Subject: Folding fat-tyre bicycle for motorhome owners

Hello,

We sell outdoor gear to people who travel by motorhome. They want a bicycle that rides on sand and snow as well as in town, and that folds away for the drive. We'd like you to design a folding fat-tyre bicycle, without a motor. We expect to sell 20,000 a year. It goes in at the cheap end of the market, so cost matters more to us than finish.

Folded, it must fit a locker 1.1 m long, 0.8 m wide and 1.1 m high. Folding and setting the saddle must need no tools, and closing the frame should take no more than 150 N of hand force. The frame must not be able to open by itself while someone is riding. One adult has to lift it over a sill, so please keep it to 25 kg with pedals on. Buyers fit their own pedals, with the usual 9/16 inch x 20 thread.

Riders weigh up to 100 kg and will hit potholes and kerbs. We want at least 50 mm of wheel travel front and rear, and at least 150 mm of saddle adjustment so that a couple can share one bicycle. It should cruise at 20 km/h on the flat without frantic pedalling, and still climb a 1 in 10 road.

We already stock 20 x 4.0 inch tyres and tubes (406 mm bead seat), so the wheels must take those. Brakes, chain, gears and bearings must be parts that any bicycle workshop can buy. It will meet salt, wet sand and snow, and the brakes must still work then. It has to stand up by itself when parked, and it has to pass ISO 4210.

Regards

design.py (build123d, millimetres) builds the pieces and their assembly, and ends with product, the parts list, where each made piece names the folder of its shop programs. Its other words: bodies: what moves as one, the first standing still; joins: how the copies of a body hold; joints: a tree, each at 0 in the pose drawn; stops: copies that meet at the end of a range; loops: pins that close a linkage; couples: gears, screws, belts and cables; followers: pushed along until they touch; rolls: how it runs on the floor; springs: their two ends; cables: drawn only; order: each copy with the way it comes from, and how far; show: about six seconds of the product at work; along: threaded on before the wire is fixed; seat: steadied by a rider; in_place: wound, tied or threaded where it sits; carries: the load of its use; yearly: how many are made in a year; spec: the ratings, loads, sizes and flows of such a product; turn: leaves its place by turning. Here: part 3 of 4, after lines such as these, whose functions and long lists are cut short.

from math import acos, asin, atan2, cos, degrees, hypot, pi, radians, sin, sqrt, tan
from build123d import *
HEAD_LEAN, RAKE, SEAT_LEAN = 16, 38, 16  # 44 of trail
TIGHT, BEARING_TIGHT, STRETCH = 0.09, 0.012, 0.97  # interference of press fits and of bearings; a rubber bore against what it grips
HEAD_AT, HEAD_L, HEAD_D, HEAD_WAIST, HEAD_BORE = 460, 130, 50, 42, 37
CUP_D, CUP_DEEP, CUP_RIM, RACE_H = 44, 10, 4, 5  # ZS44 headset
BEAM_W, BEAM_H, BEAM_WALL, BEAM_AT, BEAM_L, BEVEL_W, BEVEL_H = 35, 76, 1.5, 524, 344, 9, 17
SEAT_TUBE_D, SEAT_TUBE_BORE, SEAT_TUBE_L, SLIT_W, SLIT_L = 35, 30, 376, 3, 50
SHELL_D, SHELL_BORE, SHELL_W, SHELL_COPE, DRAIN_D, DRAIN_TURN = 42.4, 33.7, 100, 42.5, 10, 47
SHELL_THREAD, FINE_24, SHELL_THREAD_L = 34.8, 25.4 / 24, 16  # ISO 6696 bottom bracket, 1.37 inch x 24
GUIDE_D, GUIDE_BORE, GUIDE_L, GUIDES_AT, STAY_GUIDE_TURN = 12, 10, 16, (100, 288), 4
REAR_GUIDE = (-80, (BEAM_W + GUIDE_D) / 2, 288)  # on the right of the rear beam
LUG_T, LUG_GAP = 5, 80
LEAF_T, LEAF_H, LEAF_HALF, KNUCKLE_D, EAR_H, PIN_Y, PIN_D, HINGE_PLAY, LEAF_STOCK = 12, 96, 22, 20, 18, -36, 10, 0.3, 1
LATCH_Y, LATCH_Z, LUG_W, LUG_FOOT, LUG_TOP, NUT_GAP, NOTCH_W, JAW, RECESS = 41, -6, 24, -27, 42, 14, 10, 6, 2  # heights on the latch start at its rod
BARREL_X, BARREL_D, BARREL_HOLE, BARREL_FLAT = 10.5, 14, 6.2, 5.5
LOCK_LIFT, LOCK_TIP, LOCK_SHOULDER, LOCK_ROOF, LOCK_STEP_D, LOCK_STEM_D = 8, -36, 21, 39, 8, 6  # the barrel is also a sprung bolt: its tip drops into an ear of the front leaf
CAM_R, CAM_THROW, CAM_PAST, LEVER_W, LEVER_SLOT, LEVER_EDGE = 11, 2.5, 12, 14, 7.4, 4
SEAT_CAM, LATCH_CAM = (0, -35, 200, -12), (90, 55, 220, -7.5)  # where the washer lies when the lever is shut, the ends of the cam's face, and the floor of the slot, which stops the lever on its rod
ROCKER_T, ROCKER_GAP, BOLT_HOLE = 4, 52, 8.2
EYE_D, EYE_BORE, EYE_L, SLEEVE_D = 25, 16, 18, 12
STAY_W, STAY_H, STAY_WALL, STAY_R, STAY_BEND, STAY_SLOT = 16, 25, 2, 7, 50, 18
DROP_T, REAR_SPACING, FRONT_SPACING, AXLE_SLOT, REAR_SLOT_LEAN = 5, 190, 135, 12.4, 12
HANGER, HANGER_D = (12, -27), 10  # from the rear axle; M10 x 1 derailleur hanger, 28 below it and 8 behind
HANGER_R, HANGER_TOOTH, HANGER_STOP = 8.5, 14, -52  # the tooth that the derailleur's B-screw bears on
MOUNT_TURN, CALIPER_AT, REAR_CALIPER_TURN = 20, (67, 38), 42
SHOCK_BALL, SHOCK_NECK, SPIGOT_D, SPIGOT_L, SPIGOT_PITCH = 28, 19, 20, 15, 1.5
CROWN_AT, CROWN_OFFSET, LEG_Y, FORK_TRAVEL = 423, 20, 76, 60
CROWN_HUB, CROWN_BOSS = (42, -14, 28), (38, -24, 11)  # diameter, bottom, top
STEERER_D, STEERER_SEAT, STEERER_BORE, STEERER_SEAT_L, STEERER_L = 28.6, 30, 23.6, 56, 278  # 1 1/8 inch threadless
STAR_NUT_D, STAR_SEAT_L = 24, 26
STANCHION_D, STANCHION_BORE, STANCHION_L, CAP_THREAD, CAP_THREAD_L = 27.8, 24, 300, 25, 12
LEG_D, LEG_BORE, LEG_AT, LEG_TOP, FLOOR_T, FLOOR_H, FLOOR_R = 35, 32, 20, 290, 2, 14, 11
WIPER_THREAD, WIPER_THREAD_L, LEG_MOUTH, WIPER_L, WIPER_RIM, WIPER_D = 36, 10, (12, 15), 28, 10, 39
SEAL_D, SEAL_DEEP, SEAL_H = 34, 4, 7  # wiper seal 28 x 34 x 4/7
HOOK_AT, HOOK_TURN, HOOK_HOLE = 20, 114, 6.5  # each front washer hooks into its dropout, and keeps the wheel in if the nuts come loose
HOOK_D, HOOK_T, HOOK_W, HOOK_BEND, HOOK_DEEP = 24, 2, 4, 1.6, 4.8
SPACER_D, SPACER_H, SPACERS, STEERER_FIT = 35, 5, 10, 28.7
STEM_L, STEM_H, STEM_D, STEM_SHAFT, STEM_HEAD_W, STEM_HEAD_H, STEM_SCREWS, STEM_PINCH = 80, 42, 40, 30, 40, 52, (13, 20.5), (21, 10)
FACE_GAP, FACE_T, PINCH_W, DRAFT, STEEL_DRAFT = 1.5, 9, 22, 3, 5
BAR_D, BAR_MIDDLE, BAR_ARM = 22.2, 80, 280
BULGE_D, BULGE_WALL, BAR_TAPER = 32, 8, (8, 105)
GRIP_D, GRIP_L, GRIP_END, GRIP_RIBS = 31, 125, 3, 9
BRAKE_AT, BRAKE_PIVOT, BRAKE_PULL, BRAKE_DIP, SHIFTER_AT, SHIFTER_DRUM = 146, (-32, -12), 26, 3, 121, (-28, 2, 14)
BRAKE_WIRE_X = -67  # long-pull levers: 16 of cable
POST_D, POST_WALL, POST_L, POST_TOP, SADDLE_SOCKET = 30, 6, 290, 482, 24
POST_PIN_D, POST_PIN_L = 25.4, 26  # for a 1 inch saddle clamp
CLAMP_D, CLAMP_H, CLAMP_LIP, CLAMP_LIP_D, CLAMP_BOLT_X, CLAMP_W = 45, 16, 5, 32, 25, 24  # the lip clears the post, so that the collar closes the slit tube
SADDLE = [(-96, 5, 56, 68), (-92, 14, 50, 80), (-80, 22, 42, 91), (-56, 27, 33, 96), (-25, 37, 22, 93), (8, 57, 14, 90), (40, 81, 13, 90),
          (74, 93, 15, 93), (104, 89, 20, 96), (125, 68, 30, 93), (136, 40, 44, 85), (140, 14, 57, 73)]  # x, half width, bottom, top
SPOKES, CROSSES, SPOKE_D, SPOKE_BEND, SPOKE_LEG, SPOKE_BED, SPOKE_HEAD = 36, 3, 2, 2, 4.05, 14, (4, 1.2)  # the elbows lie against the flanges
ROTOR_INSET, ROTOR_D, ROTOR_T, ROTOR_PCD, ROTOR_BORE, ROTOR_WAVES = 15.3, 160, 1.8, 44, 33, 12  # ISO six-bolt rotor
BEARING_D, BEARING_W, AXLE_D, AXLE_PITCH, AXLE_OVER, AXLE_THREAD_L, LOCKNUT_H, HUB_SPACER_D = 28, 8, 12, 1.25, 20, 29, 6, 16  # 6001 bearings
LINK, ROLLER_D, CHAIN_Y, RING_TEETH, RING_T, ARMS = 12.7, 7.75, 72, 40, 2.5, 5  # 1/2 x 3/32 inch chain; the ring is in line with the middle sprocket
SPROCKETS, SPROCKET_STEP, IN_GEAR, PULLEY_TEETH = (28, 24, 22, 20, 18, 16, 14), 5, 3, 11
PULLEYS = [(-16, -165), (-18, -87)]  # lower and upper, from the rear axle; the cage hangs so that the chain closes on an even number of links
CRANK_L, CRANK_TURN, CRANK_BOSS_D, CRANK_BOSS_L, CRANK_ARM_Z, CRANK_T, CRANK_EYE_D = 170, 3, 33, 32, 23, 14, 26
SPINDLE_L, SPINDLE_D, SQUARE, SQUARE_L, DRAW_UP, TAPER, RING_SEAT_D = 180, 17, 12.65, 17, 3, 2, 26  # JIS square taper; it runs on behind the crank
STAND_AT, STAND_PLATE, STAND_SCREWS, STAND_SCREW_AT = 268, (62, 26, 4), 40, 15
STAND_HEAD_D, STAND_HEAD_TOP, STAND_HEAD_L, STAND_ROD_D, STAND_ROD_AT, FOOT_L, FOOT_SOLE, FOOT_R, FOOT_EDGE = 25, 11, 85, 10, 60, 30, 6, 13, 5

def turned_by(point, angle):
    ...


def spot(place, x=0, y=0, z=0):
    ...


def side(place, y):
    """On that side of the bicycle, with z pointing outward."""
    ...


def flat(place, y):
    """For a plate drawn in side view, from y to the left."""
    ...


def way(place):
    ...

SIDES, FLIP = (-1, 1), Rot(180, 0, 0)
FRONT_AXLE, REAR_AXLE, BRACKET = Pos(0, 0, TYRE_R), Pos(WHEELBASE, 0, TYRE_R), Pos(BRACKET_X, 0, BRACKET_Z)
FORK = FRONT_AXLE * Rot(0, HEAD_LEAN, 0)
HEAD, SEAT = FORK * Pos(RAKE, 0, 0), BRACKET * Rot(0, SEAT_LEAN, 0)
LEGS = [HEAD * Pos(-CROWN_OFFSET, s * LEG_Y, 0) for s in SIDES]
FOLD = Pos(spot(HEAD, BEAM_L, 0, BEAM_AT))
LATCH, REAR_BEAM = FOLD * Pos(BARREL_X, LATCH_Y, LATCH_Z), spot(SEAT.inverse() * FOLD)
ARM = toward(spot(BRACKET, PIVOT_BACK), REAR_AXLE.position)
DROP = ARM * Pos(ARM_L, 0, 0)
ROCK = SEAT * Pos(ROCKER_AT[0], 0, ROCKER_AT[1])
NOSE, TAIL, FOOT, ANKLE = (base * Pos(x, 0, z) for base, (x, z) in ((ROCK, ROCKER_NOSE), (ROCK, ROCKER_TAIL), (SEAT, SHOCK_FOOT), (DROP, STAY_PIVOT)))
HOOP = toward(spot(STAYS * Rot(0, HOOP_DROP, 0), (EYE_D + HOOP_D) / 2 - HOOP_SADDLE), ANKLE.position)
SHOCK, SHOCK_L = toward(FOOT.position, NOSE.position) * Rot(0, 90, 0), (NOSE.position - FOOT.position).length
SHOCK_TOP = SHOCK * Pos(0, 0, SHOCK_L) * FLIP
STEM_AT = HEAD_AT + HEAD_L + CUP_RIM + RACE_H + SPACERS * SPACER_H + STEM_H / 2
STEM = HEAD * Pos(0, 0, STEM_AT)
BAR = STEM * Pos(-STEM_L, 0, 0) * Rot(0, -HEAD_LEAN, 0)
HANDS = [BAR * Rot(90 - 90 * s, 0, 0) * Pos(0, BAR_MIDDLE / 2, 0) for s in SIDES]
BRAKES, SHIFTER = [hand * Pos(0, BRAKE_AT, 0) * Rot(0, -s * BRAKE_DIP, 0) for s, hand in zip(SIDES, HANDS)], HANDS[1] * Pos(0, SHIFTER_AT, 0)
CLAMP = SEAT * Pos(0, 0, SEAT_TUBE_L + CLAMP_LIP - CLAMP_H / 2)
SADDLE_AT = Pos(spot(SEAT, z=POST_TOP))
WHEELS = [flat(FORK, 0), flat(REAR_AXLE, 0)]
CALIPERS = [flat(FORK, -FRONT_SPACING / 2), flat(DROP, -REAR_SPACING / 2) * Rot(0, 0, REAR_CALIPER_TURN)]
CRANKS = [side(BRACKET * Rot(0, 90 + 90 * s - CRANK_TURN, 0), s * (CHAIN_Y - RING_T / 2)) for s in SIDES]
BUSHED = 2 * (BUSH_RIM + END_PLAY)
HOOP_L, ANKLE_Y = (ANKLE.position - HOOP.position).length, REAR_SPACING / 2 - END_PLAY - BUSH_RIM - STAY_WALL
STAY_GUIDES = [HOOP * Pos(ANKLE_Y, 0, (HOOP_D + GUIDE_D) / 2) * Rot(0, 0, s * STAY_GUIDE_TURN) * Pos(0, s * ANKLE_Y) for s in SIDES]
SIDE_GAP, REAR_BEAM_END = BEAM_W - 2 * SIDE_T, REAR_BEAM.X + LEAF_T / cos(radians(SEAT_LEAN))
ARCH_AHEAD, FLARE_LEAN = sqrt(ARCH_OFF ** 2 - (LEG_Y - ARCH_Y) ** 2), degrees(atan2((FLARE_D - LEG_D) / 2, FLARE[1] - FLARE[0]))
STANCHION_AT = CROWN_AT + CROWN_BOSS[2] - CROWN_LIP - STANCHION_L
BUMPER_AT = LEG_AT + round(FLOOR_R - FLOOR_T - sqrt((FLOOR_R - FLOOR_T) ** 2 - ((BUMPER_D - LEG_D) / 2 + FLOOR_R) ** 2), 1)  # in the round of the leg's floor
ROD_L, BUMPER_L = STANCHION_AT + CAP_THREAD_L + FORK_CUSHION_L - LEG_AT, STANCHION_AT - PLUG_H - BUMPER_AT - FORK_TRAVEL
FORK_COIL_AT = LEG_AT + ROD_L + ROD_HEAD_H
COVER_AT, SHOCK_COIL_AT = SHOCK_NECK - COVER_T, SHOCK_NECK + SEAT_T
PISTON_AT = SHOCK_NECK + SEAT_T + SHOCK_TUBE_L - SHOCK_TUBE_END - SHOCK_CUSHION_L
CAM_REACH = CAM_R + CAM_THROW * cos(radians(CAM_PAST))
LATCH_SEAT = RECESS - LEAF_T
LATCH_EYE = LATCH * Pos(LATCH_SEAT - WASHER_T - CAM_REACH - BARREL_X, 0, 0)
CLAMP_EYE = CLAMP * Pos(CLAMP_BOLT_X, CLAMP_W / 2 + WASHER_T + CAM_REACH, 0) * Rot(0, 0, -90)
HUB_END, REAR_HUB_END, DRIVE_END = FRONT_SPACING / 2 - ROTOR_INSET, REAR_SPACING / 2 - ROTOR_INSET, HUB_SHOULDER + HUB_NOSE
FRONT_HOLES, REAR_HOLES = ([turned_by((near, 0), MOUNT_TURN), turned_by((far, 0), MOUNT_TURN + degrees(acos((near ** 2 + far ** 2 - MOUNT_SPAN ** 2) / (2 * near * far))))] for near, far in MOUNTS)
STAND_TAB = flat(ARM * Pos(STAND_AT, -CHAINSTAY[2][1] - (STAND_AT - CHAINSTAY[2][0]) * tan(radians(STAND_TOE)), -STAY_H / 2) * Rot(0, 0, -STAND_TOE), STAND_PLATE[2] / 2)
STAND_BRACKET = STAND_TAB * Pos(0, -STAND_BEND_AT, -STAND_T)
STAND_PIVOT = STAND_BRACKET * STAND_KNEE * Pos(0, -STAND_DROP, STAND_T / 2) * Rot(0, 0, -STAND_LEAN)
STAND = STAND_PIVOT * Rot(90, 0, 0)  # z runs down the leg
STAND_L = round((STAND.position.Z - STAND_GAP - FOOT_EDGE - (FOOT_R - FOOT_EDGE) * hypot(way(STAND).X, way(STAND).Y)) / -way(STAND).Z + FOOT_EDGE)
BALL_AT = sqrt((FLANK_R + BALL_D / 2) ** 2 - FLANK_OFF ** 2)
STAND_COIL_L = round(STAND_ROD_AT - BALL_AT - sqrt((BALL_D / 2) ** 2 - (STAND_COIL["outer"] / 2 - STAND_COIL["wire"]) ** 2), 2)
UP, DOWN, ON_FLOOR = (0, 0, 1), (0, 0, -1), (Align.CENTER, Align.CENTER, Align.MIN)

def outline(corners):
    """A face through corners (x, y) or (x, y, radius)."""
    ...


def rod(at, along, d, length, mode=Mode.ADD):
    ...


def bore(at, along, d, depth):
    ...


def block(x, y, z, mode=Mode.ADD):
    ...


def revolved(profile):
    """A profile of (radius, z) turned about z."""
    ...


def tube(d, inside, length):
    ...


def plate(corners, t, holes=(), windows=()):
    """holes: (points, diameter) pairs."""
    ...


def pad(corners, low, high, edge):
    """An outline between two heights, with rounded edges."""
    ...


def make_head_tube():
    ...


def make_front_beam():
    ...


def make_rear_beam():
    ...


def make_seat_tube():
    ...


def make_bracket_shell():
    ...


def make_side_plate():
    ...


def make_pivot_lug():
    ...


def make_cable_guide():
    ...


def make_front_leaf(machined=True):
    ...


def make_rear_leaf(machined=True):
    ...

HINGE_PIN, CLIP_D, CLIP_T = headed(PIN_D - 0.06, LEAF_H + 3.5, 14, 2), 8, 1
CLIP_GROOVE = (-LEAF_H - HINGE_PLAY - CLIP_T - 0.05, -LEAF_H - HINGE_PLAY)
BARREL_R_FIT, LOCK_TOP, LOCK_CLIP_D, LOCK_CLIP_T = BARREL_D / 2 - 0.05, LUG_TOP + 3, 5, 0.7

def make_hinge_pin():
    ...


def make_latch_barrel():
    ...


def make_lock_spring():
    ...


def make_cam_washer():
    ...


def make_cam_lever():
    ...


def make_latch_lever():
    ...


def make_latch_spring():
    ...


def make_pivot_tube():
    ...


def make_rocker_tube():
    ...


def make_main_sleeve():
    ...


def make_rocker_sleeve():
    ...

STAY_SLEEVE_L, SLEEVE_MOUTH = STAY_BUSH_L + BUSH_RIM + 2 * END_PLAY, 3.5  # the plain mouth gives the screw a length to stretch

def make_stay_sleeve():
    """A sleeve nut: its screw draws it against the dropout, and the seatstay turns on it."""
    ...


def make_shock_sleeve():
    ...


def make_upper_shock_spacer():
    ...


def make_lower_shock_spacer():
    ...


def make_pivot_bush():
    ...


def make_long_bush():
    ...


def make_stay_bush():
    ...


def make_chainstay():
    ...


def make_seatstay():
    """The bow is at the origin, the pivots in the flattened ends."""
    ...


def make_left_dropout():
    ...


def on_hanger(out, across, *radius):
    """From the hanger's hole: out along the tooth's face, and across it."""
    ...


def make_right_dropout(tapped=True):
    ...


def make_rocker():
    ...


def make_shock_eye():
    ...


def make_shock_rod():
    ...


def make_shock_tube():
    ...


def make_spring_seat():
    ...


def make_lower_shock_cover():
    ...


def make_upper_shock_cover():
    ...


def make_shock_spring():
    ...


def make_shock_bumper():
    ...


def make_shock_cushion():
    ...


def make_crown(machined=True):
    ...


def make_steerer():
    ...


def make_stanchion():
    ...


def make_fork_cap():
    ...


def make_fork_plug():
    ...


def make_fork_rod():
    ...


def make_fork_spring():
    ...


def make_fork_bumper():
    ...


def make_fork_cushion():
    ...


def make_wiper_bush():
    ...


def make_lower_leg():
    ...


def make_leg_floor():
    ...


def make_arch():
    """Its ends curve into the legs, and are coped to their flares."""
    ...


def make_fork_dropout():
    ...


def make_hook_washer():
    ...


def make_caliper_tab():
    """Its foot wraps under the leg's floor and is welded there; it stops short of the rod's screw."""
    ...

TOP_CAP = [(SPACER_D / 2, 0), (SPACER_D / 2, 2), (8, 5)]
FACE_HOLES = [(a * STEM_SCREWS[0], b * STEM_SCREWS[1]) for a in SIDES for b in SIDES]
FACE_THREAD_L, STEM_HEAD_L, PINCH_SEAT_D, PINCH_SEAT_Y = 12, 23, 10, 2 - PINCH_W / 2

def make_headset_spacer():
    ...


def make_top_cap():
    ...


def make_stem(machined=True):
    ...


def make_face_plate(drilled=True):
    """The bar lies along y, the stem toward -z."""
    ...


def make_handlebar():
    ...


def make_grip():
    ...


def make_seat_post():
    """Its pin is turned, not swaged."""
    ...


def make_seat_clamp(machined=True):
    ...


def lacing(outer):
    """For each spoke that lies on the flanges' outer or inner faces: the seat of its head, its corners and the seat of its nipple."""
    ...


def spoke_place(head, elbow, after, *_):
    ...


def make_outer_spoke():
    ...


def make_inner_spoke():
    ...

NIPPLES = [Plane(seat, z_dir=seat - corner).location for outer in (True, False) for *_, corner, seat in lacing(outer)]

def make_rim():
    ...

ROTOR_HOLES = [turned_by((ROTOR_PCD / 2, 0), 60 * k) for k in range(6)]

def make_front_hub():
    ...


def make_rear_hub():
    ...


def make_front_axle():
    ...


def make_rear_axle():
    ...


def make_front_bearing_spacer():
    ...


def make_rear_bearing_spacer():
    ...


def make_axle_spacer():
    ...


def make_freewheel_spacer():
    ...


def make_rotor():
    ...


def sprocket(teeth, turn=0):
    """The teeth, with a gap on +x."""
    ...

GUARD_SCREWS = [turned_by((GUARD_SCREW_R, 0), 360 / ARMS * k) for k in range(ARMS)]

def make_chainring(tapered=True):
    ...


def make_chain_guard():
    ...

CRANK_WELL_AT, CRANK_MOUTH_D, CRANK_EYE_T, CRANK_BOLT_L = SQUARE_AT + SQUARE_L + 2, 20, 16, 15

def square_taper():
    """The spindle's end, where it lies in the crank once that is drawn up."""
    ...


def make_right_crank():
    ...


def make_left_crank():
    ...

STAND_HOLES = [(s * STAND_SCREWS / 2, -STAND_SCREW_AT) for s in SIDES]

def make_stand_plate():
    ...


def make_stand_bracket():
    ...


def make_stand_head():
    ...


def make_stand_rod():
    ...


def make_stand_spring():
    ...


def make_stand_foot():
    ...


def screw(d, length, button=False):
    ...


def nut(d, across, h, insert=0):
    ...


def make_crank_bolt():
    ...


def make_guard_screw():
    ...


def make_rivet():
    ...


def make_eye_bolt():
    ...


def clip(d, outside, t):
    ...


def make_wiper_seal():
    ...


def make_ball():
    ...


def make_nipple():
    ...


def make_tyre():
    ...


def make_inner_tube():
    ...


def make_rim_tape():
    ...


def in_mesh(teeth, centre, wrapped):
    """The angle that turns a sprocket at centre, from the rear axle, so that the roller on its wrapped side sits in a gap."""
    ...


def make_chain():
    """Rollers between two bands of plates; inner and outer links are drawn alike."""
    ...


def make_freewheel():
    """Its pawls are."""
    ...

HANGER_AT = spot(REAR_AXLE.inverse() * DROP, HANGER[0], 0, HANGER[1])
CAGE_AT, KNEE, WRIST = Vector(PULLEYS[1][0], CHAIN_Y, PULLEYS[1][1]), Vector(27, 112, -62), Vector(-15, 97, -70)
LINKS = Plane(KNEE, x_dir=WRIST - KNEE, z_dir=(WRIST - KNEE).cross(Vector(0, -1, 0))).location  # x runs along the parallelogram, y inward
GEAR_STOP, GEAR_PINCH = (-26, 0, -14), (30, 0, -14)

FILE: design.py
def make_derailleur():
    """From the rear axle: the upper knuckle on the hanger, the slant parallelogram, and the lower knuckle with the cage's spring."""
    x, z, face, length = HANGER_AT.X, HANGER_AT.Z, REAR_SPACING / 2 + DROP_T, (WRIST - KNEE).length
    tooth, lug = (spot(REAR_AXLE.inverse() * DROP, u, (REAR_SPACING + DROP_T) / 2, v) for u, v in (on_hanger(HANGER_R + 3, 0), on_hanger(HANGER_R + 3, 8)))
    with BuildPart() as part:
        with Locations(Plane.XZ):
            add(pad([(x - 15, z + 8, 10), (x - 7, z - 14, 10), (19, -54, 8), (21, -72, 5), (39, -70, 6), (38, -40, 22), (x + 5, z + 15, 10)], -face - 19, -face, 3))
        rod((x, face - DROP_T, z), (0, 1, 0), HANGER_D, DROP_T + 1)
        rod((x, face + 18, z), (0, 1, 0), 15, 3)
        with BuildSketch(Plane.XZ.offset(-face - 21)):
            with Locations((x, z)):
                RegularPolygon(2.5, 6, major_radius=False)
        extrude(amount=4, mode=Mode.SUBTRACT)
        rod(lug - (0, DROP_T / 2, 0), (0, 1, 0), 8, 10)
        rod(tooth, lug - tooth, 4, 18)  # B-screw
        with Locations(LINKS):
            for at in (0, length):
                add(pad([(at - 8, -11, 5), (at + 6, -11, 5), (at + 6, 11, 5), (at - 8, 11, 5)], -7, 7, 2))
            add(pad([(-5, -6, 3), (-5, -14, 4), (length / 2, -17, 70), (length + 5, -14, 4), (length + 5, -6, 3)], -11, 11, 2.5))  # outer link
            add(pad([(-4, 5, 2.5), (length + 4, 5, 2.5), (length + 4, 12, 2.5), (-4, 12, 2.5)], -9, 9, 1.5))  # inner link
            with Locations([(at, y) for at in (0, length) for y in (-10, 8.5)]):
                Cylinder(2.5, 24)
            with Locations([(-12, -5, up) for up in (-3.5, 3.5)]):
                Cylinder(2.5, 12, rotation=(0, 90, 0))  # limit screws
        rod(spot(LINKS, 3, -3), spot(LINKS, length, 4) - spot(LINKS, 3, -3), 6, length - 5)  # return spring
        for d, long in ((7, 22), (11, 9)):
            rod(spot(LINKS, *GEAR_STOP), WRIST - KNEE, d, long)  # barrel adjuster
        rod(spot(LINKS, -7, 0, -17), way(LINKS), 9, 13)
        rod(spot(LINKS, *GEAR_PINCH) - way(LINKS) * 4, way(LINKS), 9, 5)
        rod(spot(LINKS, *GEAR_PINCH), spot(LINKS, GEAR_PINCH[0], -10, -8) - spot(LINKS, *GEAR_PINCH), 5, 11)
        with Locations(Plane(CAGE_AT + (0, 8, 0), z_dir=(0, 1, 0))):
            add(revolved([(0, 0), (13, 0, 1), (13, 20), (11, 27, 4), (0, 27)]))
        bore(CAGE_AT, (0, 1, 0), 10, 30)
    return part.part

def make_derailleur_cage():
    """The cage and both pulleys."""
    (x, z), span = PULLEYS[0], Vector(PULLEYS[1]) - Vector(PULLEYS[0])
    length, guard = span.length, (10, -28)
    cage = Plane.XZ * Pos(x, z) * Rot(0, 0, degrees(atan2(span.Y, span.X)) - 90)
    edge = [(-16, -16, 12), (guard[0] - 3, guard[1] - 6, 4), (guard[0] + 7, guard[1] - 2, 4), (17, 6, 25), (8, length / 2, 60), (16, length + 15, 13), (-18, length + 15, 14), (-9, length / 2, 60)]
    cheek = plate(edge, 1.5, windows=[[(-6, 13, 3), (6, 13, 3), (2.5, length - 24, 2), (-3.5, length - 24, 2)]])
    with BuildPart() as part:
        with Locations(cage):
            with Locations((0, 0, -CHAIN_Y - 6), (0, 0, 4.5 - CHAIN_Y)):
                add(cheek)
            with Locations((*guard, -CHAIN_Y)):
                Cylinder(2, 10)  # keeps the chain on the lower pulley
        for centre, wrapped in zip(PULLEYS, (-45, 135)):
            extrude(Plane.XZ.offset(-CHAIN_Y) * Pos(centre) * sprocket(PULLEY_TEETH, in_mesh(PULLEY_TEETH, centre, wrapped)), amount=1, both=True)
            for d, half in ((14, 5), (8, 7.5)):
                rod((centre[0], CHAIN_Y - half, centre[1]), (0, 1, 0), d, 2 * half)
        rod(CAGE_AT + (0, 5, 0), (0, 1, 0), 9.9, 24)
    return part.part

def make_bracket_cartridge():
    half, r = SHELL_W / 2, SHELL_THREAD / 2
    return revolved([(SPINDLE_D / 2 + 0.05, -half - 3), (20, -half - 3), (20, -half), (r, -half), (r, 14 - half), (15, 14 - half), (15, half - 2), (SPINDLE_D / 2 + 0.05, half - 2)])


def make_bracket_cup():
    r = SHELL_THREAD / 2
    return revolved([(15, -14), (r, -14), (r, 0), (20, 0), (20, 3), (11, 3), (11, -2), (15, -2)])


def make_spindle():
    end = SPINDLE_L / 2
    with BuildPart() as part:
        with Locations((0, 0, CHAIN_Y - RING_T / 2)):
            add(square_taper())
        rod((0, 0, 0), UP, SPINDLE_D, end, Mode.INTERSECT)
        rod((0, 0, 0), UP, SPINDLE_D, end - SQUARE_L - DRAW_UP)
        bore((0, 0, end), DOWN, 8, 22)
        mirror(about=Plane.XY)
    return part.part


def make_headset_cup():
    return revolved([(19.1, 1 - CUP_DEEP), (CUP_D / 2 + BEARING_TIGHT, 1 - CUP_DEEP), (CUP_D / 2 + BEARING_TIGHT, 0), (26, 0), (26, CUP_RIM - 0.3, 1), (20.6, CUP_RIM - 0.3), (20.6, -3), (19.1, -3)])


def headset_race(d):
    top = CUP_RIM + RACE_H
    return revolved([(d / 2, -3), (20.5, -3), (20.5, CUP_RIM), (22, CUP_RIM), (19, top), (d / 2, top)])


CALIPER_ARM, CALIPER_POSTS = turned_by((28, 0), -55), [(67, 3), (59, 83)]
CABLE_STOP = Pos(88, 70, 17) * Rot(0, 0, 15)


def caliper(holes):
    """From the axle, with the dropout's inner face at z = 0. It is centred in slots on its adapter's posts; the pads stand 0.3 off the rotor."""
    (x, y), ((a, b), (c, d)), ((e, f), (g, h)), rotor = CALIPER_AT, holes, CALIPER_POSTS, -ROTOR_INSET
    with BuildPart() as part:
        add(pad([(a - 7, b - 7, 6), (e - 6, f - 5, 2), (e - 6, f + 6, 2), (a + 8, b + 6, 6), (c + 3, d - 14, 20), (g - 1, h - 10, 2), (g - 4, h + 6, 2), (c - 8, d + 7, 6), (a - 1, y + 4, 40)], -10, 0, 1.5))  # adapter
        add(pad([(e + 2, f - 4, 3), (e + 10, f - 2, 3), (x + 15, y - 12, 12), (x + 12, y + 14, 12), (g + 9, h + 4, 3), (g + 1, h + 4, 3), (x - 9, y + 16, 12), (x - 6, y - 16, 12)], -11, -1, 2.5))
        for post in CALIPER_POSTS:
            with Locations(Pos(*post, -6) * Rot(0, 0, 6) * Rot(0, 90, 0)):
                add(revolved([(0, -10), (5.2, -10, 1), (5.2, -1), (3.5, -1), (3.5, 2), (5.6, 2), (5.6, 10), (4.5, 10), (4.5, 16, 1), (2.5, 16), (2.5, 13), (0, 13)]))
        with Locations((x, y)):
            add(revolved([(0, rotor - 14), (8, rotor - 14, 1), (8, rotor - 11), (14, rotor - 11, 5), (15.5, rotor), (15.5, 6, 4), (11.5, 11.8), (4, 11.8), (4, 20, 1), (0, 20)]))  # the fixed pad's dial, the cam's barrel
        add(pad([(x + 4, y - 14, 6), (x + 27, y - 5, 8), (x + 23, y + 14, 8), (x + 2, y + 13, 6)], rotor - 9, 3, 5))  # the bridge over the rotor
        bore((0, 0, rotor - 0.3), UP, ROTOR_D + 3, ROTOR_T + 0.6)
        root, stop = Vector(x + 4, y + 9, 0), spot(CABLE_STOP, y=3)
        for at, wide, thick in ((root, 8, 6), (root + (stop - root) * 0.5 + (-3, 3, 1), 5, 4), (stop, 3.5, 3.5)):
            with BuildSketch(Plane(at, x_dir=(stop - root).cross(Vector(UP)), z_dir=stop - root)):
                Ellipse(wide, thick)
        loft()
        with Locations(CABLE_STOP * Rot(-90, 0, 0)):
            add(revolved([(0, -2), (5, -2, 1.5), (5, 8), (3, 8), (3, 10), (5.5, 10, 1), (5.5, 17, 1), (4, 17), (4, 24, 1), (0, 24)]))  # barrel adjuster
        for at in holes:
            bore((*at, 0), DOWN, 6, 10)
    return part.part


def make_caliper_arm():
    reach = hypot(*CALIPER_ARM)
    with BuildPart() as part:
        with Locations(Rot(0, 0, degrees(atan2(CALIPER_ARM[1], CALIPER_ARM[0])))):
            add(pad([(-11, -12, 10), (6, -12, 12), (16, -5, 12), (reach + 7, -7.5, 6), (reach + 7, 7.5, 6), (16, 5, 12), (6, 12, 12), (-11, 12, 10)], 0, 4, 1.2))
        Hole(4.05)
        with Locations((*CALIPER_ARM, 3)):
            add(revolved([(0, 0), (5, 0), (5, 3), (4, 3), (4, 7, 1), (2, 7), (2, 5), (0, 5)]))  # the cable's pinch screw
    return part.part


def bar_clip(width):
    rod((0, -width / 2, 0), (0, 1, 0), BAR_D + 9, width)
    rod((BAR_D / 2 + 5, 0, -9), UP, 9, 18)


def make_brake_bracket():
    with BuildPart() as part:
        bar_clip(16)
        with BuildSketch():
            add(outline([(-8, 8), (-26, 8, 6), (-42, -6, 6), (BRAKE_WIRE_X - 9, -22, 4), (BRAKE_WIRE_X - 7, -40, 4), (-44, -40, 6), (-8, -8)]))
        extrude(amount=8, both=True)
        block((BRAKE_WIRE_X - 17, -18), (-28, 20), (-4.2, 4.2), Mode.SUBTRACT)
        rod((*BRAKE_PIVOT, -10), UP, 6, 20)
        rod((BRAKE_WIRE_X, -38, 0), (0, -1, 0), 11, 22)  # barrel adjuster
        bore((0, -20, 0), (0, 1, 0), BAR_D, 40)
    return part.part


def make_brake_blade():
    with BuildPart() as part:
        with BuildSketch():
            add(outline([(8, -8, 6), (8, 8, 6), (-24, 18, 20), (-41, 44, 60), (-62, 101), (-69, 98), (-51, 38, 60), (-42, 12, 20), (-41, -15, 3), (-14, -15, 3)]))
            Circle(3.05, mode=Mode.SUBTRACT)
        extrude(amount=4, both=True)
        with Locations((-66, 100)):
            Sphere(6.5)
    return part.part


SHIFTER_H, SHIFT_STEP, SHIFTER_STOP = 10, 15, (-11, -40, 3)
SHIFT_PADDLE = [(3, 13, 7, 4.5), (11, 18, 6, 3.5), (19, 22, 8.5, 3), (25, 26, 7, 2.5), (30, 31, 2, 1.5)]  # height, reach, half width, half thickness


def make_shifter():
    x, y, z = SHIFTER_DRUM
    with BuildPart() as part:
        bar_clip(12)
        with Locations(SHIFTER_DRUM):
            add(revolved([(0, -5), (16, -5, 4), (21, 3, 9), (19, SHIFTER_H, 2), (4, SHIFTER_H), (4, SHIFTER_H + 7, 1), (0, SHIFTER_H + 7)]))
            add(pad([(-17, -4, 4), (-17, -25, 5), (-3, -27, 5), (10, -21, 8), (27, -12, 6), (27, 4, 6)], -3, SHIFTER_H - 1, 3))  # the cable's housing, and the bridge to the clamp
            with Locations(Rot(0, 0, -165)):
                add(pad([(12, -9, 2), (22, -8, 3), (23.5, 0, 30), (22, 8, 3), (12, 9, 2)], -1, SHIFTER_H - 2, 1))  # the gear window
            with Locations(Pos(SHIFTER_STOP) * Rot(90, 0, 0)):
                add(revolved([(0, -16), (3, -16), (3, -11), (5.5, -11, 1), (5.5, -3, 1), (4, -3), (4, 0), (0, 0)]))  # barrel adjuster
        add(pad([(-2, -7, 3), (15, -8, 4), (19, 9, 5), (2, 9, 3)], 11, 19, 2.5))  # the button that lets the cable out
        bore((0, -20, 0), (0, 1, 0), BAR_D, 40)
    return part.part


def make_shift_lever():
    with BuildPart() as part:
        add(revolved([(4.05, 0), (18, 0), (17, 4.5, 4), (4.05, 6)]))
        for z, y, wide, thick in SHIFT_PADDLE:
            with BuildSketch(Plane.XY.offset(z)):
                with Locations((0, y)):
                    Ellipse(wide, thick)
        loft()
    return part.part


SADDLE_CLAMP, SADDLE_BOLT, SADDLE_CLAMP_W = Rot(0, SEAT_LEAN, 0) * Pos(0, 0, -SADDLE_SOCKET), (24, 0, 18), 50


def make_saddle():
    """The post's top is at the origin. A PP shell under foam and a cover, drawn as one solid."""
    curve = lambda v: abs(v) ** 0.7 * (1 if v > 0 else -1)
    with BuildPart() as part:
        for x, half, bottom, top in SADDLE:
            with BuildSketch(Plane.YZ.offset(x)):
                with BuildLine():
                    Spline([(half * curve(cos(a)) * (1 - 0.1 * sin(a)), (top + bottom + (top - bottom) * curve(sin(a))) / 2) for a in ((k + 0.5) * pi / 8 for k in range(16))], periodic=True)
                make_face()
        loft()
    return part.part


def make_saddle_frame():
    """Two rails, two springs and the slit clamp."""
    with BuildPart() as part:
        for s in SIDES:
            rail = [Vector(-70, s * 8, 55), Vector(-22, s * 19, 2), Vector(40, s * 21, -2), Vector(84, s * 48, -6)]
            for a, b in zip(rail, rail[1:]):
                rod(a, b - a, 7, (b - a).length)
            with Locations(rail[1:3]):
                Sphere(4)
            with Locations(rail[-1] - (0, 0, 5)):
                Cone(8, 17, 45, align=ON_FLOOR)
        with Locations(SADDLE_CLAMP):
            Cylinder(POST_PIN_D / 2 + 4.5, SADDLE_SOCKET + 4, align=ON_FLOOR)
            with Locations(SADDLE_BOLT):
                Cylinder(12, SADDLE_CLAMP_W, rotation=(90, 0, 0))
                Cylinder(BOLT_HOLE / 2, SADDLE_CLAMP_W, rotation=(90, 0, 0), mode=Mode.SUBTRACT)
                Box(2 * SADDLE_BOLT[0], SLIT_W, 2 * SADDLE_SOCKET, mode=Mode.SUBTRACT)
            Cylinder(POST_PIN_D / 2, SADDLE_SOCKET, align=ON_FLOOR, mode=Mode.SUBTRACT)
        add(make_saddle(), mode=Mode.SUBTRACT)
    return part.part


REFLECTOR, REFLECTOR_Y, REFLECTOR_CLIP_W = (40, 30, 8), -42, 11  # width, height, thickness; the front one's clip grips the bar's bulge beside the stem
REFLECTOR_SPOKE, REFLECTOR_IN = 8, 58  # an outer spoke on the left, across from the valve; from the nipple's seat


def make_front_reflector():
    """The bar lies along y."""
    w, h, t = REFLECTOR
    with BuildPart() as part:
        rod((0, -REFLECTOR_CLIP_W / 2, 0), (0, 1, 0), BULGE_D + 6, REFLECTOR_CLIP_W)
        with BuildSketch(Plane.YZ):
            with Locations((0, BULGE_D / 2 + 1 + h / 2)):
                RectangleRounded(w, h, 4)
        extrude(amount=t / 2, both=True)
        bore((0, -w, 0), (0, 1, 0), BULGE_D, 2 * w)
    return part.part


def make_rear_reflector():
    """On a strip under the saddle's springs, clear of the post; the post's top is at the origin."""
    w, h, t = REFLECTOR
    with BuildPart() as part:
        block((76, 92), (-56, 56), (-13, -11))
        with BuildSketch(Plane.YZ.offset(84)):
            with Locations((0, -8)):
                RectangleRounded(w, h, 4)
        extrude(amount=t / 2, both=True)
    return part.part


def make_wheel_reflector():
    """Its spoke lies along x, half sunk in its inner face."""
    with BuildPart() as part:
        add(pad([(-28, -12, 5), (28, -12, 5), (28, 12, 5), (-28, 12, 5)], 0, 7, 1))
        bore((-30, 0, 0), (1, 0, 0), SPOKE_D, 60)
    return part.part


def reflector_place():
    """On its spoke, with x along it and z outward."""
    *_, corner, seat = lacing(True)[REFLECTOR_SPOKE]
    run = (seat - corner).normalized()
    return Plane(seat - run * REFLECTOR_IN, x_dir=run, z_dir=Vector(UP) - run * run.Z).location


if __name__ == "__main__":
    eye, hub_spacer, spacer, rim, tyre, rotor = make_shock_eye(), make_axle_spacer(), make_headset_spacer(), make_rim(), make_tyre(), make_rotor()
    laced = lambda outer: [wheel * spoke_place(*s) for wheel in WHEELS for s in lacing(outer)]
    nipple, locknut = make_nipple(), nut(8, 13, 6.8, 2.4)
    both = lambda place, y: [side(place, s * y) for s in SIDES]
    centred = lambda place, length: flat(place, length / 2)
    copies = lambda piece, places: [place * piece for place in places]
    legs = lambda z: [leg * Pos(0, 0, z) for leg in LEGS]
    bolted = [(ARM, LUG_GAP / 2 + LUG_T), *((p, ROCKER_GAP / 2 + ROCKER_T) for p in (NOSE, ROCK, TAIL)), (FOOT, BEAM_W / 2)]
    hub_ends = [side(FORK, -HUB_END), side(FORK, HUB_END), side(REAR_AXLE, -REAR_HUB_END), side(REAR_AXLE, DRIVE_END)]
    axle_ends = both(FORK, FRONT_SPACING / 2) + both(REAR_AXLE, REAR_SPACING / 2)
    rotors = [hub_ends[0], hub_ends[2]]
    cam_eyes = [LATCH_EYE, CLAMP_EYE]
    guides = [HEAD * Pos(x, 0, BEAM_AT - (BEAM_H + GUIDE_D) / 2) * Rot(0, 90, 0) * Pos(0, 0, -GUIDE_L / 2) for x in GUIDES_AT]
    guides += [p * Rot(0, 90, 0) * Pos(0, 0, -GUIDE_L / 2) for p in (*STAY_GUIDES, SEAT * Pos(REAR_GUIDE))]
    head_ends = [HEAD * Pos(0, 0, HEAD_AT) * FLIP, HEAD * Pos(0, 0, HEAD_AT + HEAD_L)]
    spacers = [HEAD * Pos(0, 0, STEM_AT - STEM_H / 2 - (SPACERS - k) * SPACER_H) for k in range(SPACERS)]
    face = STEM * Pos(-STEM_L, 0, 0) * Rot(0, -90, 0)
    saddle_bolt = SADDLE_AT * SADDLE_CLAMP * Pos(SADDLE_BOLT)
    shift_lever = SHIFTER * Pos(SHIFTER_DRUM) * Pos(0, 0, SHIFTER_H)
    assembly = Compound(children=[
        SEAT * make_seat_tube(),  # Seat tube-1
        centred(BRACKET, SHELL_W) * make_bracket_shell(),  # Bracket shell-1
        SEAT * Pos(0, 0, REAR_BEAM.Z) * Rot(0, 0, 180) * make_rear_beam(),  # Rear beam-1
        FOLD * make_rear_leaf(),  # Rear leaf-1
        *copies(make_side_plate(), [flat(SEAT, y) for y in (-SIDE_GAP / 2, BEAM_W / 2)]),  # Side plate
        *copies(make_pivot_lug(), [flat(BRACKET, y) for y in (-LUG_GAP / 2, LUG_GAP / 2 + LUG_T)]),  # Pivot lug
        *copies(make_rocker_tube(), [centred(p, ROCKER_GAP - BUSHED) for p in (ROCK, TAIL)]),  # Rocker tube
        HEAD * Pos(0, 0, HEAD_AT) * make_head_tube(),  # Head tube-1
        HEAD * Pos(0, 0, BEAM_AT) * make_front_beam(),  # Front beam-1
        FOLD * make_front_leaf(),  # Front leaf-1
        *copies(make_cable_guide(), guides),  # Cable guide
        FOLD * Pos(0, PIN_Y, LEAF_H / 2) * make_hinge_pin(),  # Hinge pin-1
        FOLD * Pos(0, PIN_Y, LEAF_H / 2 + CLIP_GROOVE[1] - CLIP_T) * clip(CLIP_D, 16, CLIP_T),  # Hinge clip-1
        LATCH * make_latch_barrel(),  # Latch barrel-1
        LATCH * Pos(0, 0, LOCK_SHOULDER) * make_lock_spring(),  # Lock spring-1
        LATCH * Pos(0, 0, LUG_TOP) * clip(LOCK_CLIP_D, 11, LOCK_CLIP_T),  # Lock clip-1
        FOLD * Pos(LATCH_SEAT, LATCH_Y, LATCH_Z) * Rot(0, 90, 0) * make_latch_spring(),  # Latch spring-1
        *copies(make_eye_bolt(), cam_eyes),  # Eye bolt
        LATCH_EYE * Rot(0, 0, -LATCH_CAM[0]) * make_latch_lever(),  # Latch lever-1
        CLAMP_EYE * make_cam_lever(),  # Cam lever-1
        *copies(make_rivet(), [p * Pos(0, 0, LEVER_W / 2) for p in cam_eyes]),  # Lever rivet
        *copies(make_cam_washer(), [p * Pos(CAM_REACH, 0, 0) * Rot(0, 90, 0) for p in cam_eyes]),  # Cam washer
        CLAMP * make_seat_clamp(),  # Seat clamp-1
        *copies(nut(6, 10, 5.2, 1.8), [side(CLAMP * Pos(CLAMP_BOLT_X, 0, 0), -CLAMP_W / 2), STAND_PIVOT * Pos(0, 0, -STAND_HEAD_D / 2) * FLIP, LATCH * Pos(BARREL_FLAT, 0, 0) * Rot(0, 90, 0)]),  # Small locknut
        SEAT * Pos(0, 0, POST_TOP - POST_L) * make_seat_post(),  # Seat post-1
        SADDLE_AT * make_saddle(),  # Saddle-1
        SADDLE_AT * make_saddle_frame(),  # Saddle frame-1
        SADDLE_AT * make_rear_reflector(),  # Rear reflector-1
        side(saddle_bolt, -SADDLE_CLAMP_W / 2) * screw(8, 60),  # Saddle bolt-1
        centred(ARM, LUG_GAP - BUSHED) * make_pivot_tube(),  # Pivot tube-1
        *copies(make_chainstay(), [ARM * FLIP, ARM]),  # Chainstay
        flat(DROP, -REAR_SPACING / 2) * make_left_dropout(),  # Left dropout-1
        flat(DROP, REAR_SPACING / 2 + DROP_T) * make_right_dropout(),  # Right dropout-1
        HOOP * make_seatstay(),  # Seatstay-1

        *copies(make_stay_bush(), both(ANKLE, ANKLE_Y + STAY_WALL)),  # Stay bush
        *copies(make_rocker(), [flat(ROCK, y) for y in (-ROCKER_GAP / 2, ROCKER_GAP / 2 + ROCKER_T)]),  # Rocker
        *copies(make_long_bush(), [p for place, gap in ((ARM, LUG_GAP), (ROCK, ROCKER_GAP), (TAIL, ROCKER_GAP)) for p in both(place, (gap - BUSHED) / 2)]),  # Long bush
        *copies(make_pivot_bush(), [p for place in (FOOT, NOSE) for p in both(place, EYE_L / 2)]),  # Pivot bush
        centred(ARM, LUG_GAP) * make_main_sleeve(),  # Main sleeve-1
        *copies(make_rocker_sleeve(), [centred(p, ROCKER_GAP) for p in (ROCK, TAIL, NOSE)]),  # Rocker sleeve
        centred(FOOT, SIDE_GAP) * make_shock_sleeve(),  # Shock sleeve-1
        *copies(make_stay_sleeve(), [p * FLIP for p in both(ANKLE, REAR_SPACING / 2 - STAY_SLEEVE_L)]),  # Stay sleeve
        *copies(make_upper_shock_spacer(), both(NOSE, (EYE_L + BUSHED) / 2)),  # Upper shock spacer
        *copies(make_lower_shock_spacer(), both(FOOT, (EYE_L + BUSHED) / 2)),  # Lower shock spacer
        side(ARM, -bolted[0][1]) * screw(8, 100),  # Main bolt-1
        *copies(screw(8, 70, True), [side(p, -y) for p, y in bolted[1:4]]),  # Rocker bolt
        side(FOOT, -bolted[4][1]) * screw(8, 50, True),  # Shock bolt-1
        *copies(screw(8, 16, True), both(ANKLE, REAR_SPACING / 2 + DROP_T)),  # Stay bolt
        *copies(locknut, [side(p, y) for p, y in bolted] + [side(saddle_bolt, SADDLE_CLAMP_W / 2)]),  # Locknut
        *copies(eye, [SHOCK, SHOCK_TOP]),  # Shock eye
        *copies(make_spring_seat(), [p * Pos(0, 0, SHOCK_NECK) for p in (SHOCK, SHOCK_TOP)]),  # Spring seat
        SHOCK * Pos(0, 0, SHOCK_COIL_AT) * make_shock_tube(),  # Shock tube-1
        SHOCK * Pos(0, 0, COVER_AT) * make_lower_shock_cover(),  # Lower shock cover-1
        SHOCK_TOP * Pos(0, 0, COVER_AT) * make_upper_shock_cover(),  # Upper shock cover-1
        SHOCK * Pos(0, 0, SHOCK_COIL_AT) * make_shock_spring(),  # Shock spring-1
        SHOCK * Pos(0, 0, PISTON_AT) * FLIP * make_shock_rod(),  # Shock rod-1
        SHOCK_TOP * Pos(0, 0, SHOCK_NECK + SPIGOT_L) * make_shock_bumper(),  # Shock bumper-1
        SHOCK * Pos(0, 0, PISTON_AT) * make_shock_cushion(),  # Shock cushion-1
        HEAD * Pos(0, 0, CROWN_AT) * make_crown(),  # Crown-1
        HEAD * Pos(0, 0, CROWN_AT + CROWN_HUB[1]) * make_steerer(),  # Steerer-1
        *copies(make_stanchion(), legs(STANCHION_AT)),  # Stanchion
        *copies(make_fork_cap(), legs(CROWN_AT + CROWN_BOSS[2])),  # Fork cap
        *copies(make_fork_plug(), [p * FLIP for p in legs(STANCHION_AT)]),  # Fork plug
        *copies(make_fork_spring(), legs(FORK_COIL_AT)),  # Fork spring
        *copies(make_fork_rod(), legs(LEG_AT + ROD_L)),  # Fork rod
        *copies(make_fork_bumper(), legs(BUMPER_AT)),  # Fork bumper
        *copies(make_fork_cushion(), legs(STANCHION_AT + CAP_THREAD_L)),  # Fork cushion
        *copies(screw(6, 16, True), [p * FLIP for p in legs(LEG_AT - FLOOR_T)]),  # Rod screw
        *copies(make_lower_leg(), LEGS),  # Lower leg
        *copies(make_leg_floor(), legs(LEG_AT - FLOOR_T)),  # Leg floor
        *copies(make_wiper_bush(), legs(LEG_TOP)),  # Wiper bush
        *copies(make_wiper_seal(), legs(LEG_TOP + WIPER_RIM - SEAL_DEEP)),  # Wiper seal
        HEAD * Pos(-CROWN_OFFSET - ARCH_AHEAD, 0, 0) * make_arch(),  # Arch-1
        *copies(make_fork_dropout(), [flat(FORK, y) for y in (-FRONT_SPACING / 2, FRONT_SPACING / 2 + DROP_T)]),  # Fork dropout
        CALIPERS[0] * make_caliper_tab(),  # Caliper tab-1
        *copies(make_headset_cup(), head_ends),  # Headset cup
        head_ends[0] * headset_race(STEERER_SEAT - BEARING_TIGHT),  # Crown race-1
        head_ends[1] * headset_race(STEERER_D),  # Top race-1
        *copies(spacer, spacers[:4]),  # Black spacer
        *copies(spacer, spacers[4:]),  # Bright spacer
        STEM * make_stem(),  # Stem-1
        STEM * Pos(0, 0, -8) * tube(STAR_NUT_D + 0.08, 6, 12),  # Star nut-1
        STEM * Pos(0, 0, STEM_H / 2) * make_top_cap(),  # Top cap-1
        STEM * Pos(0, 0, STEM_H / 2 + TOP_CAP[-1][1]) * screw(6, 35, True),  # Cap screw-1
        face * make_face_plate(),  # Face plate-1
        *copies(screw(5, 20), [side(STEM * Pos(STEM_PINCH[0], 0, s * STEM_PINCH[1]), PINCH_SEAT_Y) for s in SIDES] + [face * Pos(z, y, FACE_GAP + FACE_T) for y, z in FACE_HOLES]),  # Stem screw
        flat(BAR, 0) * make_handlebar(),  # Handlebar-1
        *copies(make_grip(), [side(hand, BAR_ARM + GRIP_END - GRIP_L) for hand in HANDS]),  # Grip
        *copies(make_brake_bracket(), BRAKES),  # Brake bracket
        *copies(make_brake_blade(), [p * Pos(BRAKE_PIVOT) for p in BRAKES]),  # Brake blade
        SHIFTER * make_shifter(),  # Shifter-1
        shift_lever * make_shift_lever(),  # Shift lever-1
        BAR * Pos(0, REFLECTOR_Y, 0) * make_front_reflector(),  # Front reflector-1
        WHEELS[0] * make_front_hub(),  # Front hub-1
        WHEELS[1] * make_rear_hub(),  # Rear hub-1
        *copies(rim, WHEELS),  # Rim
        *copies(tyre, [flat(FRONT_AXLE, 0), WHEELS[1]]),  # Tyre
        *copies(make_inner_tube(), WHEELS),  # Inner tube
        *copies(make_wheel_reflector(), [wheel * reflector_place() for wheel in WHEELS]),  # Wheel reflector
        *copies(make_rim_tape(), WHEELS),  # Rim tape
        *copies(make_outer_spoke(), laced(True)),  # Outer spoke
        *copies(make_inner_spoke(), laced(False)),  # Inner spoke
        *copies(nipple, [wheel * p for wheel in WHEELS for p in NIPPLES]),  # Nipple
        *copies(rotor, rotors),  # Rotor
        *copies(screw(5, 10, True), [p * Pos(x, y, ROTOR_T) for p in rotors for x, y in ROTOR_HOLES]),  # Rotor screw
        *copies(tube(BEARING_D, 17.7, BEARING_W), [p * FLIP for p in hub_ends]),  # Bearing outer ring
        *copies(tube(17.1, AXLE_D, BEARING_W), [p * FLIP for p in hub_ends]),  # Bearing inner ring
        WHEELS[0] * make_front_axle(),  # Front axle-1
        WHEELS[1] * make_rear_axle(),  # Rear axle-1
        flat(FORK, HUB_END - BEARING_W) * make_front_bearing_spacer(),  # Front bearing spacer-1
        flat(REAR_AXLE, DRIVE_END - BEARING_W) * make_rear_bearing_spacer(),  # Rear bearing spacer-1
        *copies(hub_spacer, hub_ends[:3]),  # Axle spacer
        hub_ends[3] * make_freewheel_spacer(),  # Freewheel spacer-1
        *copies(nut(AXLE_D, 18, LOCKNUT_H), [p * FLIP for p in axle_ends]),  # Hub locknut
        *copies(make_hook_washer(), both(FORK * Rot(0, -HOOK_TURN, 0), FRONT_SPACING / 2 + DROP_T)),  # Hook washer
        *copies(tube(24, 13, 2.5), [p * Pos(0, 0, DROP_T) for p in axle_ends[2:]]),  # Axle washer
        *copies(nut(AXLE_D, 18, 10.8), [p * Pos(0, 0, DROP_T + t) for p, t in zip(axle_ends, (HOOK_T, HOOK_T, 2.5, 2.5))]),  # Axle nut
        CALIPERS[0] * caliper(FRONT_HOLES),  # Caliper-1
        CALIPERS[1] * caliper(REAR_HOLES),  # Rear caliper-1
        *copies(make_caliper_arm(), [p * Pos(*CALIPER_AT, 12) for p in CALIPERS]),  # Caliper arm
        *copies(screw(6, 14), [p * Pos(x, y, DROP_T) for p, holes in zip(CALIPERS, (FRONT_HOLES, REAR_HOLES)) for x, y in holes]),  # Caliper screw
        flat(BRACKET, 0) * make_bracket_cartridge(),  # Bracket cartridge-1
        side(BRACKET, -SHELL_W / 2) * make_bracket_cup(),  # Bracket cup-1
        flat(BRACKET * Rot(0, -CRANK_TURN, 0), 0) * make_spindle(),  # Spindle-1
        CRANKS[0] * make_left_crank(),  # Left crank-1
        CRANKS[1] * make_right_crank(),  # Right crank-1
        *copies(make_crank_bolt(), [p * Pos(0, 0, CRANK_WELL_AT) for p in CRANKS]),  # Crank bolt
        CRANKS[1] * make_chainring(),  # Chainring-1
        CRANKS[1] * Pos(0, 0, RING_T) * make_chain_guard(),  # Chain guard-1
        *copies(make_guard_screw(), [CRANKS[1] * Pos(x, y, 0) * FLIP for x, y in GUARD_SCREWS]),  # Guard screw
        flat(BRACKET, CHAIN_Y) * make_chain(),  # Chain-1
        WHEELS[1] * make_freewheel(),  # Freewheel-1
        REAR_AXLE * make_derailleur(),  # Derailleur-1
        REAR_AXLE * make_derailleur_cage(),  # Derailleur cage-1
        STAND_TAB * make_stand_plate(),  # Stand plate-1
        STAND_BRACKET * make_stand_bracket(),  # Stand bracket-1
        *copies(screw(6, 10), [STAND_TAB * Pos(x, y, STAND_PLATE[2]) for x, y in STAND_HOLES]),  # Stand screw
        STAND * make_stand_head(),  # Stand head-1
        STAND_PIVOT * Pos(0, 0, STAND_HEAD_D / 2) * screw(6, 35, True),  # Stand bolt-1
        STAND * Pos(0, 0, BALL_AT) * make_ball(),  # Stand ball-1
        STAND * Pos(0, 0, STAND_ROD_AT - STAND_COIL_L) * make_stand_spring(),  # Stand spring-1
        STAND * Pos(0, 0, STAND_ROD_AT) * make_stand_rod(),  # Stand rod-1
        STAND * Pos(0, 0, STAND_L) * FLIP * make_stand_foot(),  # Stand foot-1
    ])


# ---- The product
def n(name, *numbers):
    """Copies of a piece: the first, if no numbers are given."""
    return [f"{name}-{k}" for k in numbers or (1,)]


def ones(names):
    return [f"{name}-1" for name in names.split(", ")]


def pairs(names):
    return [f"{name}-{k}" for name in names.split(", ") for k in (1, 2)]


def put(copies, direction=None, travel=60):
    return {"put": [copies] if isinstance(copies, str) else copies, **({"from": direction, "travel": travel} if direction else {})}


def group(name, *steps):
    return {"group": name, "steps": list(steps)}


def from_each_side(name, left, right, travel=60):
    return [put(f"{name}-{left}", LEFT, travel), put(f"{name}-{right}", RIGHT, travel)]


def hinge(name, on, place, axis=(0, 1, 0), **more):
    return {"name": name, "type": "hinge", "on": on, "moves": name, "at": place.position, "axis": axis, **more}


def slide(name, on, place, axis, travel, **more):
    return {**hinge(name, on, place, axis, range=travel, **more), "type": "slide"}


def thread(male, d, pitch, start, end):
    return {"male": male, "d": d, "pitch": pitch, "from": start, "to": end}


def bushes(first, name="Pivot bush"):
    return from_each_side(name, first, first + 1, 30)


def spoked(k):
    """The copies of wheel k that come in numbers."""
    span = lambda count: range((k - 1) * count + 1, k * count + 1)
    return n("Outer spoke", *span(SPOKES // 2)), n("Inner spoke", *span(SPOKES // 2)), n("Nipple", *span(SPOKES)), n("Rotor screw", *span(6))


def wheel_copies(k):
    return [*sum(spoked(k), []), *n("Bearing outer ring", 2 * k - 1, 2 * k), *(f"{name}-{k}" for name in ("Rim", "Rim tape", "Tyre", "Inner tube", "Rotor", "Wheel reflector"))]


WASHER_OF, CALIPER_OF = {1: "Hook washer", 2: "Axle washer"}, {1: "Caliper-1", 2: "Rear caliper-1"}

def axle_copies(k):
    return [*(f"{name}-{j}" for name in ("Bearing inner ring", "Hub locknut", "Axle nut", "Caliper screw") for j in (2 * k - 1, 2 * k)), *pairs(WASHER_OF[k]), CALIPER_OF[k]]

def wheel_steps(k, end, right_spacer):
    """Each spoke is threaded through its flange and swung round; all go in as one step."""
    (outer, inner, nipples, screws), left, right = spoked(k), 2 * k - 1, 2 * k
    return [put(f"{end} hub-1"), put([f"Bearing outer ring-{left}", f"Bearing inner ring-{left}"], LEFT, 20), put(f"{end} bearing spacer-1", RIGHT, 150),
            put([f"Bearing outer ring-{right}", f"Bearing inner ring-{right}"], RIGHT, 20), put(f"{end} axle-1", LEFT, 240), put(f"Axle spacer-{left}", LEFT), put(right_spacer, RIGHT),
            *from_each_side("Hub locknut", left, right), {"put": outer + inner, "in_place": "threaded"}, put(f"Rim-{k}", LEFT, 200),
            *(put(copy, way(WHEELS[k - 1] * place), 20) for copy, place in zip(nipples, NIPPLES)),
            put(f"Rim tape-{k}", LEFT, 120), put(f"Inner tube-{k}", LEFT, 120), put(f"Tyre-{k}", LEFT, 120), put(f"Rotor-{k}", LEFT), put(screws, LEFT, 20), put(f"Wheel reflector-{k}", LEFT)]


def mount_wheel(k, name, place):
    return [put(f"@{name}", -way(place), 400), *from_each_side(WASHER_OF[k], 1, 2, 30), *from_each_side("Axle nut", 2 * k - 1, 2 * k, 30),
            group(f"caliper {k}", put([CALIPER_OF[k], f"Caliper arm-{k}"])), put(f"@caliper {k}", along(CALIPERS[k - 1]), 80), put(n("Caliper screw", 2 * k - 1, 2 * k), LEFT, 25)]


def along(place):
    return spot(place, 1) - place.position


def outward(hand):
    return spot(hand, y=1) - hand.position


def route(body, place, point, direction):
    return [body, spot(place, *point), spot(place, *direction) - place.position]


LEFT, RIGHT = (0, -1, 0), (0, 1, 0)
STEEL, STRONG, ALLOY, WHITE, BLACK = "mild steel S235", "structural steel S355", "aluminium 6061-T6", "white paint", "black paint"
CHROMOLY = "alloy steel 42CrMo4"
MADE = [
    (STRONG, WHITE, "Seat tube, Rear beam, Front beam, Chainstay, Seatstay, Lower leg, Left dropout, Right dropout, Fork dropout, Caliper tab, Side plate, Pivot lug"),
    (STEEL, WHITE, "Bracket shell, Head tube, Rocker tube, Pivot tube, Cable guide, Arch, Stand plate"),
    ("steel DC01", WHITE, "Leg floor"),
    (STRONG, WHITE, "Front leaf, Rear leaf"),
    (STRONG, BLACK, "Rocker, Left crank, Right crank, Chainring"),
    (CHROMOLY, BLACK, "Stand rod"),
    (STRONG, "blackened steel", "Stand bracket, Cam washer, Hook washer"),
    ("steel C45", "blackened steel", "Cam lever, Latch lever"),
    ("free-cutting steel 11SMnPb30", "zinc steel", "Latch barrel"),
    (CHROMOLY, "chrome", "Stanchion"),
    (CHROMOLY, "zinc steel", "Steerer, Rocker sleeve"),
    (STRONG, "zinc steel", "Main sleeve, Shock sleeve, Upper shock spacer, Lower shock spacer, Shock tube, Spring seat, "
                           "Front bearing spacer, Rear bearing spacer, Axle spacer, Freewheel spacer"),
    (CHROMOLY, "blackened steel", "Front axle, Rear axle"),
    ("cold-heading steel C10C", "zinc steel", "Hinge pin, Fork rod, Shock rod, Stay sleeve"),
    ("spring steel", "blackened steel", "Latch spring, Lock spring, Shock spring, Fork spring, Stand spring"),
    ("stainless steel 304", "dark grey steel", "Outer spoke, Inner spoke"),
    ("stainless steel 420", "stainless steel", "Rotor"),
    (ALLOY, BLACK, "Crown"),
    (ALLOY, "black anodised", "Handlebar, Fork cap, Stem, Face plate, Top cap, Black spacer, Seat clamp, Front hub, Rear hub, Rim, Stand head"),
    ("aluminium 7075-T6", "black anodised", "Seat post"),
    (ALLOY, "aluminium", "Shock eye, Bright spacer"),
    ("PA6", "black plastic", "Pivot bush, Stay bush"),
    ("acetal (POM)", "black plastic", "Long bush, Fork plug, Wiper bush"),
    ("PP", "black plastic", "Lower shock cover, Upper shock cover, Chain guard"),
    ("rubber", "black rubber", "Shock bumper, Shock cushion, Fork bumper, Fork cushion, Grip, Stand foot")]
